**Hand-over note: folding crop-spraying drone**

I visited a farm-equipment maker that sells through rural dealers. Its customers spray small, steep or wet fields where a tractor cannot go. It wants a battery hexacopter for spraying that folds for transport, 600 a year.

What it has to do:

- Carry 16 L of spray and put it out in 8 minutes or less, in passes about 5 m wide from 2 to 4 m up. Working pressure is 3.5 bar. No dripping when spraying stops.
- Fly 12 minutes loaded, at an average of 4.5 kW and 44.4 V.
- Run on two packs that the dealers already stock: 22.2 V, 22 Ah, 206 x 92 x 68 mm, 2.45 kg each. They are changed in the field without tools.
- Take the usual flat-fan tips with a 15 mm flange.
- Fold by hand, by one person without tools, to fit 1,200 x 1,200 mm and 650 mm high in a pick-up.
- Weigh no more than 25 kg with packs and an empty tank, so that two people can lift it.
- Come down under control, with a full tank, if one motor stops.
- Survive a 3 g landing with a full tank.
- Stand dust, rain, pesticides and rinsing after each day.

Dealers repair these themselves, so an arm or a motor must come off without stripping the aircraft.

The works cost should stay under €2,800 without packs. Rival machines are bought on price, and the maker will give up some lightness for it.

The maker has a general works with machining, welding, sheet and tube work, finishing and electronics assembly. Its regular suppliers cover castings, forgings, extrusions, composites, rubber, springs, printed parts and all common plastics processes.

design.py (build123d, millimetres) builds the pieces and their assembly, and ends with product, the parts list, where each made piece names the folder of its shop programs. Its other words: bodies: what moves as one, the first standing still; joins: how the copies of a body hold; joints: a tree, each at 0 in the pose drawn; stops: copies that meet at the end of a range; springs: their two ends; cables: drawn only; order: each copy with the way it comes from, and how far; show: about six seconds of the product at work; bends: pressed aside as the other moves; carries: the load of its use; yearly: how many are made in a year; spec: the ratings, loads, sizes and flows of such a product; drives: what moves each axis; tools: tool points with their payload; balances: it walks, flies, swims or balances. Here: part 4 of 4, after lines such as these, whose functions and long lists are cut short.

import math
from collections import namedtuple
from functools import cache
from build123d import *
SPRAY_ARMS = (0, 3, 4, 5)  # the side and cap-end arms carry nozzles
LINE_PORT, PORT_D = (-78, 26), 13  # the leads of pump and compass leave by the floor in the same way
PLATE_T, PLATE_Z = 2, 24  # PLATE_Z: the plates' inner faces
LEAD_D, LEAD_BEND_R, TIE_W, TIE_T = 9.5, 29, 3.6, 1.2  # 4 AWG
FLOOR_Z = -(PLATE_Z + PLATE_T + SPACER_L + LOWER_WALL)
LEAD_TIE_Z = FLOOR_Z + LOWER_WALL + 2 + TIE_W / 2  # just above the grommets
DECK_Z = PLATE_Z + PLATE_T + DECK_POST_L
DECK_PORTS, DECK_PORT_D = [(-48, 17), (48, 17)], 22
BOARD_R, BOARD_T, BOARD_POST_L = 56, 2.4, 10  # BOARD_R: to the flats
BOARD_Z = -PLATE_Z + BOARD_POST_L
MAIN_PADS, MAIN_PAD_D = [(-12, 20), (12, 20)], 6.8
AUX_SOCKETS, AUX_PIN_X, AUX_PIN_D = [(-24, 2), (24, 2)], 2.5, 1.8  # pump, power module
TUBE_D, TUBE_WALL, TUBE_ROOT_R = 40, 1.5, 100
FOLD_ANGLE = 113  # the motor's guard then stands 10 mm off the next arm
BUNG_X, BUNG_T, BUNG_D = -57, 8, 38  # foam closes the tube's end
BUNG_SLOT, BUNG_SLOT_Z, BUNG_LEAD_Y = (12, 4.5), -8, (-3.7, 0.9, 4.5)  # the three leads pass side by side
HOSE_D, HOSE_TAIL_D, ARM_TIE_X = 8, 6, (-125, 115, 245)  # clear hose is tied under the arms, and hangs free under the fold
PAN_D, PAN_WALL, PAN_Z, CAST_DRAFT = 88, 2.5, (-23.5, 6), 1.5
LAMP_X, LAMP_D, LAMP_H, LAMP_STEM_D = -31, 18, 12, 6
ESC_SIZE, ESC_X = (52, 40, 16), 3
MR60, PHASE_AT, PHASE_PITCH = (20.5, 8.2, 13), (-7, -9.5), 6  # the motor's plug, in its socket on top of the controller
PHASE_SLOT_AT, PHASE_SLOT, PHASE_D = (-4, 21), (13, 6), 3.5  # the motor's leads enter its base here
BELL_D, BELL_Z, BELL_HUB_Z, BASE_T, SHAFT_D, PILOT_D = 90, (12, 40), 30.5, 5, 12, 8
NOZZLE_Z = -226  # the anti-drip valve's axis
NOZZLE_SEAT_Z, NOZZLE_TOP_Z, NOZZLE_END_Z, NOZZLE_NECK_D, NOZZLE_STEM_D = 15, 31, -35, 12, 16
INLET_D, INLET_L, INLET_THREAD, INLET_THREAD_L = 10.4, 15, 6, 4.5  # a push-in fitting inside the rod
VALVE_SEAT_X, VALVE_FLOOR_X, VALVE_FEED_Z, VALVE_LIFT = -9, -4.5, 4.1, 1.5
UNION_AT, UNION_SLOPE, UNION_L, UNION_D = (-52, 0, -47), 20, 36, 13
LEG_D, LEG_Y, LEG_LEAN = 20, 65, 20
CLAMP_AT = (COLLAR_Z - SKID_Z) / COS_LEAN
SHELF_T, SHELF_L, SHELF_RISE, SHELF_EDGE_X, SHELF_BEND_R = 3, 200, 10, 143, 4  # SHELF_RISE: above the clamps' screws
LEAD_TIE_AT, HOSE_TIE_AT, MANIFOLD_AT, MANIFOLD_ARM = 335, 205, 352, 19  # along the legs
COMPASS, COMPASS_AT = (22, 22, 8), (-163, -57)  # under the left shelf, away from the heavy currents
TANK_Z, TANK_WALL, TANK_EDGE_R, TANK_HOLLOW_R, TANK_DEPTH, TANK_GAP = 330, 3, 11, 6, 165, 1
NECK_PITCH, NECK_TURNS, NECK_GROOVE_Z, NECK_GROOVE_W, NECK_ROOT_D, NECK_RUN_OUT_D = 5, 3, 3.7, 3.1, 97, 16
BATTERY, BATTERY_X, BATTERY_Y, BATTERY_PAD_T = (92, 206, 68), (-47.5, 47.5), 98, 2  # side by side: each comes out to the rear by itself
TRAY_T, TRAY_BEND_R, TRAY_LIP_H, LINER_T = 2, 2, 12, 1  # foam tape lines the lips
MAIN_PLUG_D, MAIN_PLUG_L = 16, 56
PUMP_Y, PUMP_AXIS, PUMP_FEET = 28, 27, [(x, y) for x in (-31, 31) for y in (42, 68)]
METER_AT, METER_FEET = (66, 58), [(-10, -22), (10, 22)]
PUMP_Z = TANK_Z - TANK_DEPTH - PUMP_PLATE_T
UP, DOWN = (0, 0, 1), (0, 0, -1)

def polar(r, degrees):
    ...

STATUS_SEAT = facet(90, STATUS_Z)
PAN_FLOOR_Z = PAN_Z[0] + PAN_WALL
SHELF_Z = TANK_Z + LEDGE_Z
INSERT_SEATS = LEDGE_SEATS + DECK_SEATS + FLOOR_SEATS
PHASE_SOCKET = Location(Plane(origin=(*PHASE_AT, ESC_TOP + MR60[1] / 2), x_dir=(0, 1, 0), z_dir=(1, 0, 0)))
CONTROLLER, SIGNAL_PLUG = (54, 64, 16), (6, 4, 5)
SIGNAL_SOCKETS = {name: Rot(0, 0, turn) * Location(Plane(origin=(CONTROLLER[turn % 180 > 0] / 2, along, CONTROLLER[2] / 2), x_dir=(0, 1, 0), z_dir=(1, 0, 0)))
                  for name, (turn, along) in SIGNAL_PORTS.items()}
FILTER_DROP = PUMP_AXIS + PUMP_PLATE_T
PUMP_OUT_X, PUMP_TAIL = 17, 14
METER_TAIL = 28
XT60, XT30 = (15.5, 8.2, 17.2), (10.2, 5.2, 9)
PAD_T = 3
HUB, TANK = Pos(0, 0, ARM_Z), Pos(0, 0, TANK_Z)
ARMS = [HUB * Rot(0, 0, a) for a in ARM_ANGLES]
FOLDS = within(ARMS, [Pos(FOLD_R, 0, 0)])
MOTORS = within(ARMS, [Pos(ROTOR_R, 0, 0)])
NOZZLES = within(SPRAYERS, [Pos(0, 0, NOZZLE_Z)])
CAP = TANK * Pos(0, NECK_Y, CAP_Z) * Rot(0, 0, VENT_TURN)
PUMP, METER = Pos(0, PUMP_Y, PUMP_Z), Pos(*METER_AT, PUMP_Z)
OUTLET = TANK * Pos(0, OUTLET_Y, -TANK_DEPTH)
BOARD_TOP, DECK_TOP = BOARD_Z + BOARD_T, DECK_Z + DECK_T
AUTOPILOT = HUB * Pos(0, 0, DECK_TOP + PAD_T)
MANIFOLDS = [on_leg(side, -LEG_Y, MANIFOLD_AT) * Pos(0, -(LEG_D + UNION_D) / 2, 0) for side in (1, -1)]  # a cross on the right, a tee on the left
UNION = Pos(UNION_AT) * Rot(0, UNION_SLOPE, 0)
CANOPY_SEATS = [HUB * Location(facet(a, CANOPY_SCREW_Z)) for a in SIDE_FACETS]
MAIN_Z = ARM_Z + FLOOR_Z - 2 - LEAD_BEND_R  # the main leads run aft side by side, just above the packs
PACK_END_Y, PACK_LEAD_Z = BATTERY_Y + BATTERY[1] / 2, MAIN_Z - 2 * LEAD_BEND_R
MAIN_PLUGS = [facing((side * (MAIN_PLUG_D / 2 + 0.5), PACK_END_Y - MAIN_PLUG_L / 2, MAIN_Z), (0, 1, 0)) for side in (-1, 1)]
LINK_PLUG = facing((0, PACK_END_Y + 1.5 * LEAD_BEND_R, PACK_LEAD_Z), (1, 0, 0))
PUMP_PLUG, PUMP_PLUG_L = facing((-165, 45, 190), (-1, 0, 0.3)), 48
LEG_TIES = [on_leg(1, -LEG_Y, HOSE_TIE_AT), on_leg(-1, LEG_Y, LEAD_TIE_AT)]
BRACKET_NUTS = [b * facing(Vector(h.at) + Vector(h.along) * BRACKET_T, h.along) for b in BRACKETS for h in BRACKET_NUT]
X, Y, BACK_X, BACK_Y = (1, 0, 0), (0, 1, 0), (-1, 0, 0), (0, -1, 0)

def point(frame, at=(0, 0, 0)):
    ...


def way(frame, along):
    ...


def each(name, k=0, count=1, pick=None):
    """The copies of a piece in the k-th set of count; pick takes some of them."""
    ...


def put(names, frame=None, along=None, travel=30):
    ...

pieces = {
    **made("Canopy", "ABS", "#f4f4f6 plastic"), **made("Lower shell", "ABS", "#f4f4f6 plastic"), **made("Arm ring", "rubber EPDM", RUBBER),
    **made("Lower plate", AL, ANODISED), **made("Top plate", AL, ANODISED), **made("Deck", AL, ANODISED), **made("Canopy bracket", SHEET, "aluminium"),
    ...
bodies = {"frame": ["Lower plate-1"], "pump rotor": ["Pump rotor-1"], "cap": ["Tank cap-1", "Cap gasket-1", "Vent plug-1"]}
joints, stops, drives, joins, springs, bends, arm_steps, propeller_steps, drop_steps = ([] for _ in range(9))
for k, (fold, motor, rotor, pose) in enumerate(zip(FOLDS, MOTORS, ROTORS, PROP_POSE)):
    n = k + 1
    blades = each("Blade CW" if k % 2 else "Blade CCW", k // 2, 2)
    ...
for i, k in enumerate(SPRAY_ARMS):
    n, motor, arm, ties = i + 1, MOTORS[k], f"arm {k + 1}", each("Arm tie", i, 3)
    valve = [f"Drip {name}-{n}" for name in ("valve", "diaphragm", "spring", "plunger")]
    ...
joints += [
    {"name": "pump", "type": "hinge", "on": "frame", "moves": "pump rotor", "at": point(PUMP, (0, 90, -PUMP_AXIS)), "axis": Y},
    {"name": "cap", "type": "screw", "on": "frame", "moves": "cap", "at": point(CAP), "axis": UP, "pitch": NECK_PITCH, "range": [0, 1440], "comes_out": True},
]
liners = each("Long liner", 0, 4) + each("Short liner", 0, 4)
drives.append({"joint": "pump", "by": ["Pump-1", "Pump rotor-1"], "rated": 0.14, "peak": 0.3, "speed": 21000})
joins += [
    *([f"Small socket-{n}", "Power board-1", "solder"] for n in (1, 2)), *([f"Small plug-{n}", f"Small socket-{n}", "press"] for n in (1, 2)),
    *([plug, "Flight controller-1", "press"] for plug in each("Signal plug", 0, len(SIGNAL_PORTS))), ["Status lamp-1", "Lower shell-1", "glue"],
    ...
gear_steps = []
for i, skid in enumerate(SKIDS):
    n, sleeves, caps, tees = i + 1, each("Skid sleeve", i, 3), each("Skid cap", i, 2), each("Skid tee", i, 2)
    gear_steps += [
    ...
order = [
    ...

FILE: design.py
    {"group": "top plate", "steps": [put("Top plate-1"), put(each("Deck post", 0, 4), None, UP), put(each("Deck screw", 0, 4), None, DOWN),
                                     put(each("Bracket nut", 0, 8), None, DOWN), put(each("Canopy bracket", 0, 4), None, UP),
                                     *(put(f"Bracket nut-{n}", seat, UP, 8) for n, seat in enumerate(BRACKET_NUTS, 9)), put(each("Bracket screw", 0, 8), None, UP)]},
    put("@top plate", None, UP, 50), put(each("Seat bolt", 0, 24), None, UP, 70), *arm_steps, put(each("Small plug", 0, 2), None, UP),
    put("Deck-1", None, UP), put(each("Deck screw", 1, 4) + each("Deck grommet", 0, 2), None, UP),
    put(["Damping pad-1", "Power module-1", "Radio receiver-1", "Satellite receiver-1"], None, UP), put("Flight controller-1", None, UP),
    *(put(f"Signal plug-{n}", socket, UP, 4) for n, socket in enumerate(SIGNAL_SOCKETS.values(), 1)),
    *gear_steps,
    put(each("Cross bar", 0, 2), None, UP), put(each("Cross screw", 0, 4), None, DOWN, 40), put(each("Cross nut", 0, 4), None, UP),
    {"group": "tank", "steps": [
        put("Tank-1"), *(put(f"Tank insert-{n}", Location(p), UP) for n, p in enumerate(INSERT_SEATS, 1)),
        put("Tank neck-1", None, UP), put("Outlet grommet-1", None, DOWN), put("Filter-1", None, DOWN), put("Battery tray-1", None, UP), put(each("Battery pad", 0, 2) + liners, None, UP),
        put(each("Tank washer", 1, 4), None, UP), put(each("Tank screw", 1, 4), None, UP),
        put("Pump plate-1", None, DOWN), put(each("Tank washer", 2, 4), None, DOWN), put(each("Tank screw", 2, 4), None, DOWN),
        put(["Pump-1", "Pump rotor-1"], None, DOWN, 70), put("Flow meter-1", None, DOWN, 60), put(each("Pump screw", 0, 6), None, DOWN, 60)]},
    put("@tank", None, BACK_Y, 500), put(each("Tank washer", 0, 4), None, DOWN), put(each("Tank screw", 0, 4) + ["Compass-1"], None, DOWN),
    put(["Hose cross-1", "Hose tee-1"], None, BACK_Y),
    {"put": each("Suction clip", 0, 2) + each("Hose clip", 0, 3), "in_place": "threaded"}, {"put": each("Leg tie", 0, 2) + each("Fitting tie", 0, 2), "in_place": "tied"},
    put("Pump plug-1", None, DOWN),
    {"group": "cap", "steps": [put("Tank cap-1"), put("Cap gasket-1", None, DOWN), put("Vent plug-1", None, UP)]}, {**put("@cap", None, UP, 24), "lead": NECK_PITCH, "at": point(CAP)},
    *drop_steps,
    put("Canopy-1", None, UP, 100), *(put(f"Canopy {name}-{n}", seat, UP, 15) for n, seat in enumerate(CANOPY_SEATS, 1) for name in ("washer", "screw")),
    *propeller_steps,
    {"put": each("Battery", 0, 2), "path": [[0, 0, TRAY_LIP_H], [0, BATTERY[1] + 20, 0]]}, {"put": each("Strap", 0, 2), "in_place": "threaded"},
    put(["Plus plug-1", "Minus plug-1", "Link plug-1"], None, Y),
]

# Supply rails and what they feed
#   44.4 V, 105 A in hover, 154 A with all drives at their rating, 316 A for seconds: two 6S packs in series by the link plug, 4 AWG leads
#     laid side by side, 10 mm plugs, power board. A pack's protection board watches its cells and guards its charging; there is no main fuse,
#     which would drop the aircraft. The anti-spark plus plug is the isolator; there is no wired stop button, the pilot disarms by radio
#     and the controllers stop without their pulse.
#   44.4 V, 17 A in hover, 25 A rated, 52 A peak, six times: power board, 80 A fuse, XT60, two 12 AWG wires in the arm, 80 A controller, MR60, three phase wires, motor.
#   44.4 V, 2 A behind a 5 A fuse: power board, XT30, two-core cable, inline plug, pump. Its pulse-width command comes from the flight controller.
#   44.4 V, 1 A behind a 3 A fuse: power board, XT30, power module.
#   5 V, 5 A: power module, flight controller; from its sockets radio receiver, satellite receiver, compass, status lamp, flow meter,
#     and a signal lead to each controller.
#   5 V, 0.2 A: each controller, its lamp.
# Liquid, all outside the hub: tank, filter, 12 mm hose, pump with its bypass, flow meter, 8 mm hose, a cross and a tee on the front legs,
#   8 mm hose under four arms, unions, 6 mm hose in the drop rods, anti-drip valves, tips.
RED, DARK, GREY, HOSE = "red plastic", "black plastic", "grey plastic", "clear"
WORLD = Pos(0, 0, 0)


def via(frame, at, along=None, body="frame"):
    return body, Vector(point(frame, at)), along and Vector(way(frame, along))


def cable(d, finish, *route):
    """A cable through points; where no direction is given it heads from the point before to the next."""
    through = []
    for i, (body, at, along) in enumerate(route):
        along = along or ((at - route[i - 1][1]).normalized() + (route[i + 1][1] - at).normalized()).normalized()
        through.append([body, [round(v, 2) for v in at], [round(v, 4) for v in along]])
    return {"d": d, "finish": finish, "through": through}


def along_arm(k, y, z, bung_y):
    """From the arm's root through the fold and the bung. In the hinge's bore the lead keeps to y, z, on the side away from the pin,
    so that it folds on a radius of 27; one and a half loose turns hold the slack that this takes."""
    arm, fold, body, angle = ARMS[k], FOLDS[k], f"arm {k + 1}", math.degrees(math.atan2(z, y))
    coil = [via(arm, (140 + 26 * step, *polar(13, angle + 180 + 60 * step))) for step in range(1, 9)]
    return [via(arm, (135, -2 * y, -2 * z)), *coil, *(via(fold, (x, y, z), X) for x in (-35, -14)), *(via(fold, (x, y, z), X, body) for x in (14, 50)),
            *(via(MOTORS[k], (x, bung_y, BUNG_SLOT_Z), X, body) for x in (BUNG_X - 20, BUNG_X + BUNG_T))]


def down_the_leg(dx, dy):
    """Through the hub's floor, then down the front of the left rear leg and past the shelf; dx and dy place a lead in its bundle."""
    (x, y), tie = LINE_PORT, LEG_TIES[1]
    return [via(HUB, (x + dx, y + dy, 4 - PLATE_Z), DOWN), via(HUB, (x + dx, y + dy, FLOOR_Z - 3), DOWN), via(WORLD, (dx - 122, 31 + dy, 395 - dx)),
            via(tie, (dx, dy - (LEG_D + HOSE_D) / 2, 0), DOWN), *(via(tie, (dx, dy - 25, CLAMP_AT - LEAD_TIE_AT - drop), DOWN) for drop in (0, 40))]


def from_socket(name):
    return via(AUTOPILOT * SIGNAL_SOCKETS[name], (0, 0, SIGNAL_PLUG[2]), UP)


def through_deck(side, dx, dy, along=DOWN):
    x, y = DECK_PORTS[side > 0]
    return via(HUB, (x + side * dx, y + dy, DECK_Z), along)


def from_port(fitting, along):
    return [via(fitting, Vector(along) * reach, along) for reach in (6, MANIFOLD_ARM)]


ESC_FACE_X, PHASE_Z = ESC_X - ESC_SIZE[0] / 2, PHASE_SOCKET.position.Z
LEAD_Z, PLUG_TOP = DECK_TOP + PAD_T + CONTROLLER[2] / 2, BOARD_TOP + 2 * XT30[2]
cables = []
for k, (arm, motor) in enumerate(zip(ARMS, MOTORS)):
    body = f"arm {k + 1}"
    for side, colour, bung_y in zip((-1, 1), (RED, DARK), BUNG_LEAD_Y):
        cables.append(cable(4.5, colour, via(arm, (BOARD_R + XT60[2], -3.6 * side, BOARD_TOP + XT60[1] / 2), X), *along_arm(k, -4.2, 2.8 * side, bung_y),
                            via(motor, (ESC_FACE_X, 7 * side, -9), X, body)))
    side, row = (1 if k in (0, 1, 5) else -1), {0: 0, 3: 0, 1: 1, 2: 1, 4: -1, 5: -1}[k]
    cables.append(cable(2.5, GREY, from_socket(k), through_deck(side, -3 - abs(row), 5 * row),
                        *([via(HUB, (side * 42, -4, 27), BACK_Y), via(arm, (66, -9, 20))] if row < 0 else []),
                        via(arm, (92, 10, 6), (1, 0, -0.3)), *along_arm(k, -7.3, 0, BUNG_LEAD_Y[2]), via(motor, (ESC_FACE_X, 13, -9), X, body)))
    for pole in (-1, 0, 1):  # the motor's leads make a loop, so that it can be lifted to pull its plug
        (x, start), end = (PHASE_AT[0] + MR60[2], PHASE_AT[1] - pole * PHASE_PITCH), PHASE_SLOT_AT[1] + pole * (PHASE_D + 0.1)
        cables.append(cable(PHASE_D, DARK, via(motor, (x, start, PHASE_Z), X, body), via(motor, (x + (end - start) / 2, (start + end) / 2, PHASE_Z), Y, body),
                            via(motor, (x, end, PHASE_Z), BACK_X, body), via(motor, (PHASE_SLOT_AT[0], end, PAN_Z[1] + BASE_T), UP, body)))
    cables.append(cable(1.5, GREY, via(motor, (LAMP_X, 0, PAN_FLOOR_Z + 1), UP, body), via(motor, (ESC_FACE_X, 0, PAN_FLOOR_Z + 9), X, body)))

UNDER_ARM = -(TUBE_D + HOSE_D) / 2
for k, fitting, outlet in zip(SPRAY_ARMS, (MANIFOLDS[i] for i in (0, 1, 1, 0)), (X, BACK_X, UP, UP)):
    fold, motor, body = FOLDS[k], MOTORS[k], f"arm {k + 1}"
    clear_of_leg = [via(fitting, (0, -28, MANIFOLD_ARM + 28), (0, -1, 0.2)), via(ARMS[k], (265, 0, UNDER_ARM - 10))] if outlet == UP else [via(ARMS[k], (250, 0, UNDER_ARM - 22))]
    cables += [
        cable(HOSE_D, HOSE, *from_port(fitting, outlet), *clear_of_leg, via(fold, (ARM_TIE_X[0], 0, UNDER_ARM), X),
              via(fold, (-45, 0, UNDER_ARM - 12), X), via(fold, (45, 0, UNDER_ARM - 12), X, body), *(via(fold, (x, 0, UNDER_ARM), X, body) for x in ARM_TIE_X[1:]),
              via(motor * UNION, (-UNION_L / 2, 0, 0), X, body), via(motor * UNION, (-6, 0, 0), X, body)),
        cable(HOSE_TAIL_D, HOSE, via(motor * UNION, (6, 0, 0), X, body), via(motor * UNION, (UNION_L / 2, 0, 0), X, body), via(motor, (-7, 0, -65), (1, 0, -1), body),
              via(motor, (0, 0, -83), DOWN, body), via(motor, (0, 0, NOZZLE_Z + NOZZLE_SEAT_Z + 3), DOWN, body))]

UNDER_PLATE = via(WORLD, (-92, 58, 150))
PUMP_LEADS = [  # size, colour, place in the bundle, way in the hub, way from the plug on: supply, command, flow meter
    (3, DARK, (0, -1.8), [via(HUB, (*AUX_SOCKETS[0], PLUG_TOP), UP), via(HUB, (-40, 2, 21)), via(HUB, (-68, 22, 20)), via(HUB, (-78, 25, 2))],
     [UNDER_PLATE, via(PUMP, (-23, 52, -PUMP_AXIS), X)]),
    (2, GREY, (2, 0), [from_socket("pump"), via(HUB, (-46, 6, LEAD_Z)), through_deck(-1, 2, -4), via(HUB, (-70, 28, 12))],
     [UNDER_PLATE, via(PUMP, (-23, 58, -PUMP_AXIS), X)]),
    (2, GREY, (-2, 0), [from_socket("meter"), via(HUB, (-48, 2, LEAD_Z + 2)), through_deck(-1, 5, -1), via(HUB, (-74, 30, 14))],
     [UNDER_PLATE, via(PUMP, (-50, 36, -38)), via(PUMP, (0, 40, -55), X), via(METER, (-15, 0, -18), X)])]
for d, colour, (dx, dy), inside, end in PUMP_LEADS:
    cables += [cable(d, colour, *inside, *down_the_leg(dx, dy), via(PUMP_PLUG, (dx, dy, PUMP_PLUG_L / 2), DOWN)),
               cable(d, colour, via(PUMP_PLUG, (dx, dy, -PUMP_PLUG_L / 2), DOWN), *end)]

RISER = [via(LEG_TIES[0], (0, -(LEG_D + HOSE_D) / 2, 0), UP), via(LEG_TIES[0], (0, -24, CLAMP_AT - HOSE_TIE_AT), UP)]
cables += [
    # hoses
    cable(12, HOSE, via(OUTLET, (0, 19, -FILTER_DROP), Y), via(PUMP, (0, -2, -PUMP_AXIS), Y)),
    cable(HOSE_D, HOSE, via(PUMP, (PUMP_OUT_X, -2, -PUMP_AXIS), BACK_Y), via(PUMP, (PUMP_OUT_X, -PUMP_TAIL, -PUMP_AXIS), BACK_Y),
          via(WORLD, ((PUMP_OUT_X + METER_AT[0]) / 2, -12, PUMP_Z - PUMP_AXIS), X), via(METER, (0, -44, -PUMP_AXIS), Y), via(METER, (0, -17, -PUMP_AXIS), Y)),
    cable(HOSE_D, HOSE, *(via(METER, (0, y, -PUMP_AXIS), Y) for y in (17, METER_TAIL)), via(METER, (32, METER_TAIL + 32, -PUMP_AXIS), X), via(METER, (70, METER_TAIL, -PUMP_AXIS)),
          via(WORLD, (200, -72, 140)), *RISER, *(via(MANIFOLDS[0], (0, 0, -reach), UP) for reach in (MANIFOLD_ARM, 6))),
    cable(HOSE_D, HOSE, *from_port(MANIFOLDS[0], BACK_X), *(via(WORLD, (x, MANIFOLDS[0].position.Y, TANK_Z + HOSE_D / 2 + 0.5), BACK_X) for x in (110, -110)),
          *(via(MANIFOLDS[1], (reach, 0, 0), BACK_X) for reach in (MANIFOLD_ARM, 6))),
    # main leads, the packs' leads, and the link that puts the packs in series
    *(cable(LEAD_D, colour, *(via(HUB, (*pad, z), DOWN) for z in (BOARD_Z, LEAD_TIE_Z, FLOOR_Z - 2)), via(WORLD, (pad[0], pad[1] + LEAD_BEND_R, MAIN_Z), Y),
            via(WORLD, (side * (LEAD_D / 2 + 0.5), BATTERY_Y, MAIN_Z), Y), via(plug, (0, 0, -MAIN_PLUG_L / 2), UP))
      for colour, side, pad, plug in zip((RED, DARK), (-1, 1), MAIN_PADS, MAIN_PLUGS)),
    *(cable(LEAD_D, colour, via(plug, (0, 0, MAIN_PLUG_L / 2), UP), via(WORLD, (side * 11, PACK_END_Y + LEAD_BEND_R, MAIN_Z - LEAD_BEND_R), DOWN),
            via(WORLD, (side * 14, PACK_END_Y, PACK_LEAD_Z), BACK_Y)) for colour, side, plug in zip((RED, DARK), (-1, 1), MAIN_PLUGS)),
    *(cable(LEAD_D, colour, *(via(LINK_PLUG, (0, 0, side * reach), (0, 0, side)) for reach in (MAIN_PLUG_L / 2 - 6, MAIN_PLUG_L / 2)), via(WORLD, (side * 66, PACK_END_Y, PACK_LEAD_Z), BACK_Y))
      for colour, side in ((DARK, -1), (RED, 1))),
    # avionics
    cable(3, DARK, via(HUB, (*AUX_SOCKETS[1], PLUG_TOP), UP), via(HUB, (44, 4, 22)), through_deck(1, 5, 0, UP), via(HUB, (48, 48, LEAD_Z + 4)),
          via(HUB, (26, 66, LEAD_Z - 3), BACK_X)),
    cable(3, GREY, from_socket("power"), via(HUB, (0, 48, LEAD_Z - 1), Y)),
    cable(2.5, GREY, from_socket("radio"), via(HUB, (46, -20, LEAD_Z - 2), X)),
    cable(2.5, GREY, from_socket("satellite"), via(HUB, (20, -49, LEAD_Z - 1), BACK_Y)),
    cable(2, GREY, from_socket("compass"), via(HUB, (-50, -3, LEAD_Z + 5)), through_deck(-1, 3, 4), via(HUB, (-70, 34, 14)), *down_the_leg(0, 2),
          via(WORLD, (-190, 0, 205)), via(WORLD, (COMPASS_AT[0], COMPASS_AT[1] + COMPASS[1] / 2, SHELF_Z - SHELF_T - COMPASS[2] / 2), BACK_Y)),
    cable(2, GREY, from_socket("status"), via(HUB, (22, 43, LEAD_Z + 3), X), via(HUB, (44, 32, LEAD_Z + 2)), through_deck(1, 2, 5), via(HUB, (36, 48, 16)),
          via(HUB, (8, 100, -8)), via(HUB * Location(STATUS_SEAT), (0, 0, -10), UP)),
]

turns = {f"rotor {k + 1}": -1 if k % 2 else 1 for k in range(6)}
folds = [j for j in joints if j["name"].startswith("fold")]
stowed = {name: value for j in folds for name, value in j["after"].items()}
valves = [j["name"] for j in joints if j["name"].startswith("valve")]
show = [
    {"move": {**{name: 1440 * spin for name, spin in turns.items()}, "pump": 1800, **{name: VALVE_LIFT for name in valves}}, "seconds": 2.5, "steady": True},
    {"move": {**stowed, **{name: 0 for name in valves}, **{name: 1440 * spin + stowed[name] for name, spin in turns.items()}}, "seconds": 1},
    {"move": {j["name"]: FOLD_ANGLE for j in folds}, "seconds": 1.5},
    {"move": {j["name"]: 0 for j in folds}, "seconds": 1.2},
    {"move": {name: 0 for name in stowed if name not in turns}, "seconds": 0.8},
]

product = {
    "name": "Six-rotor folding crop sprayer, 16 L",
    "yearly": 600,
    "pieces": pieces,
    "bodies": bodies,
    "joins": joins,
    "joints": joints,
    "stops": stops,
    "springs": springs,
    "bends": bends,
    "drives": drives,
    "balances": True,
    "tools": [{"on": "Tank-1", "at": [0, -5, TANK_Z - 76], "payload_kg": 16}],
    "carries": [{"on": ["Tank-1"], "newtons": 230}],  # liquid, packs and pump
    "cables": cables,
    "order": order,
    "show": show,
    "spec": {"grams": 21700, "size": [1750, 1750, None], "volts": 44.4, "watts": 4500, "run_hours": 0.2,
             "loads": [{"on": "Motor base-1", "newtons": 147, "way": UP, "at": point(MOTORS[0], (0, 0, PAN_Z[1]))},  # one rotor at full thrust
                       *({"in": name, "bar": 0.02} for name in ("Tank-1", "Tank cap-1")),  # the tank is vented: only the liquid's head
                       {"in": "Nozzle body-1", "bar": 3.5}],
             # a nozzle's inlet, its anti-drip valve, and the way on to its tip
             "flows": [{"of": "water", "bar": 3.5, "in": point(NOZZLES[0], (0, 0, upper)), "out": point(NOZZLES[0], (0, 0, lower)), "bore": 1.2, **setting}
                       for upper, lower, setting in ((NOZZLE_SEAT_Z + INLET_L - 3, 8, {}), (8, -12, {"open": {"valve 1": VALVE_LIFT}, "shut": {"valve 1": 0}}), (-12, NOZZLE_END_Z - 6, {}))]},
}
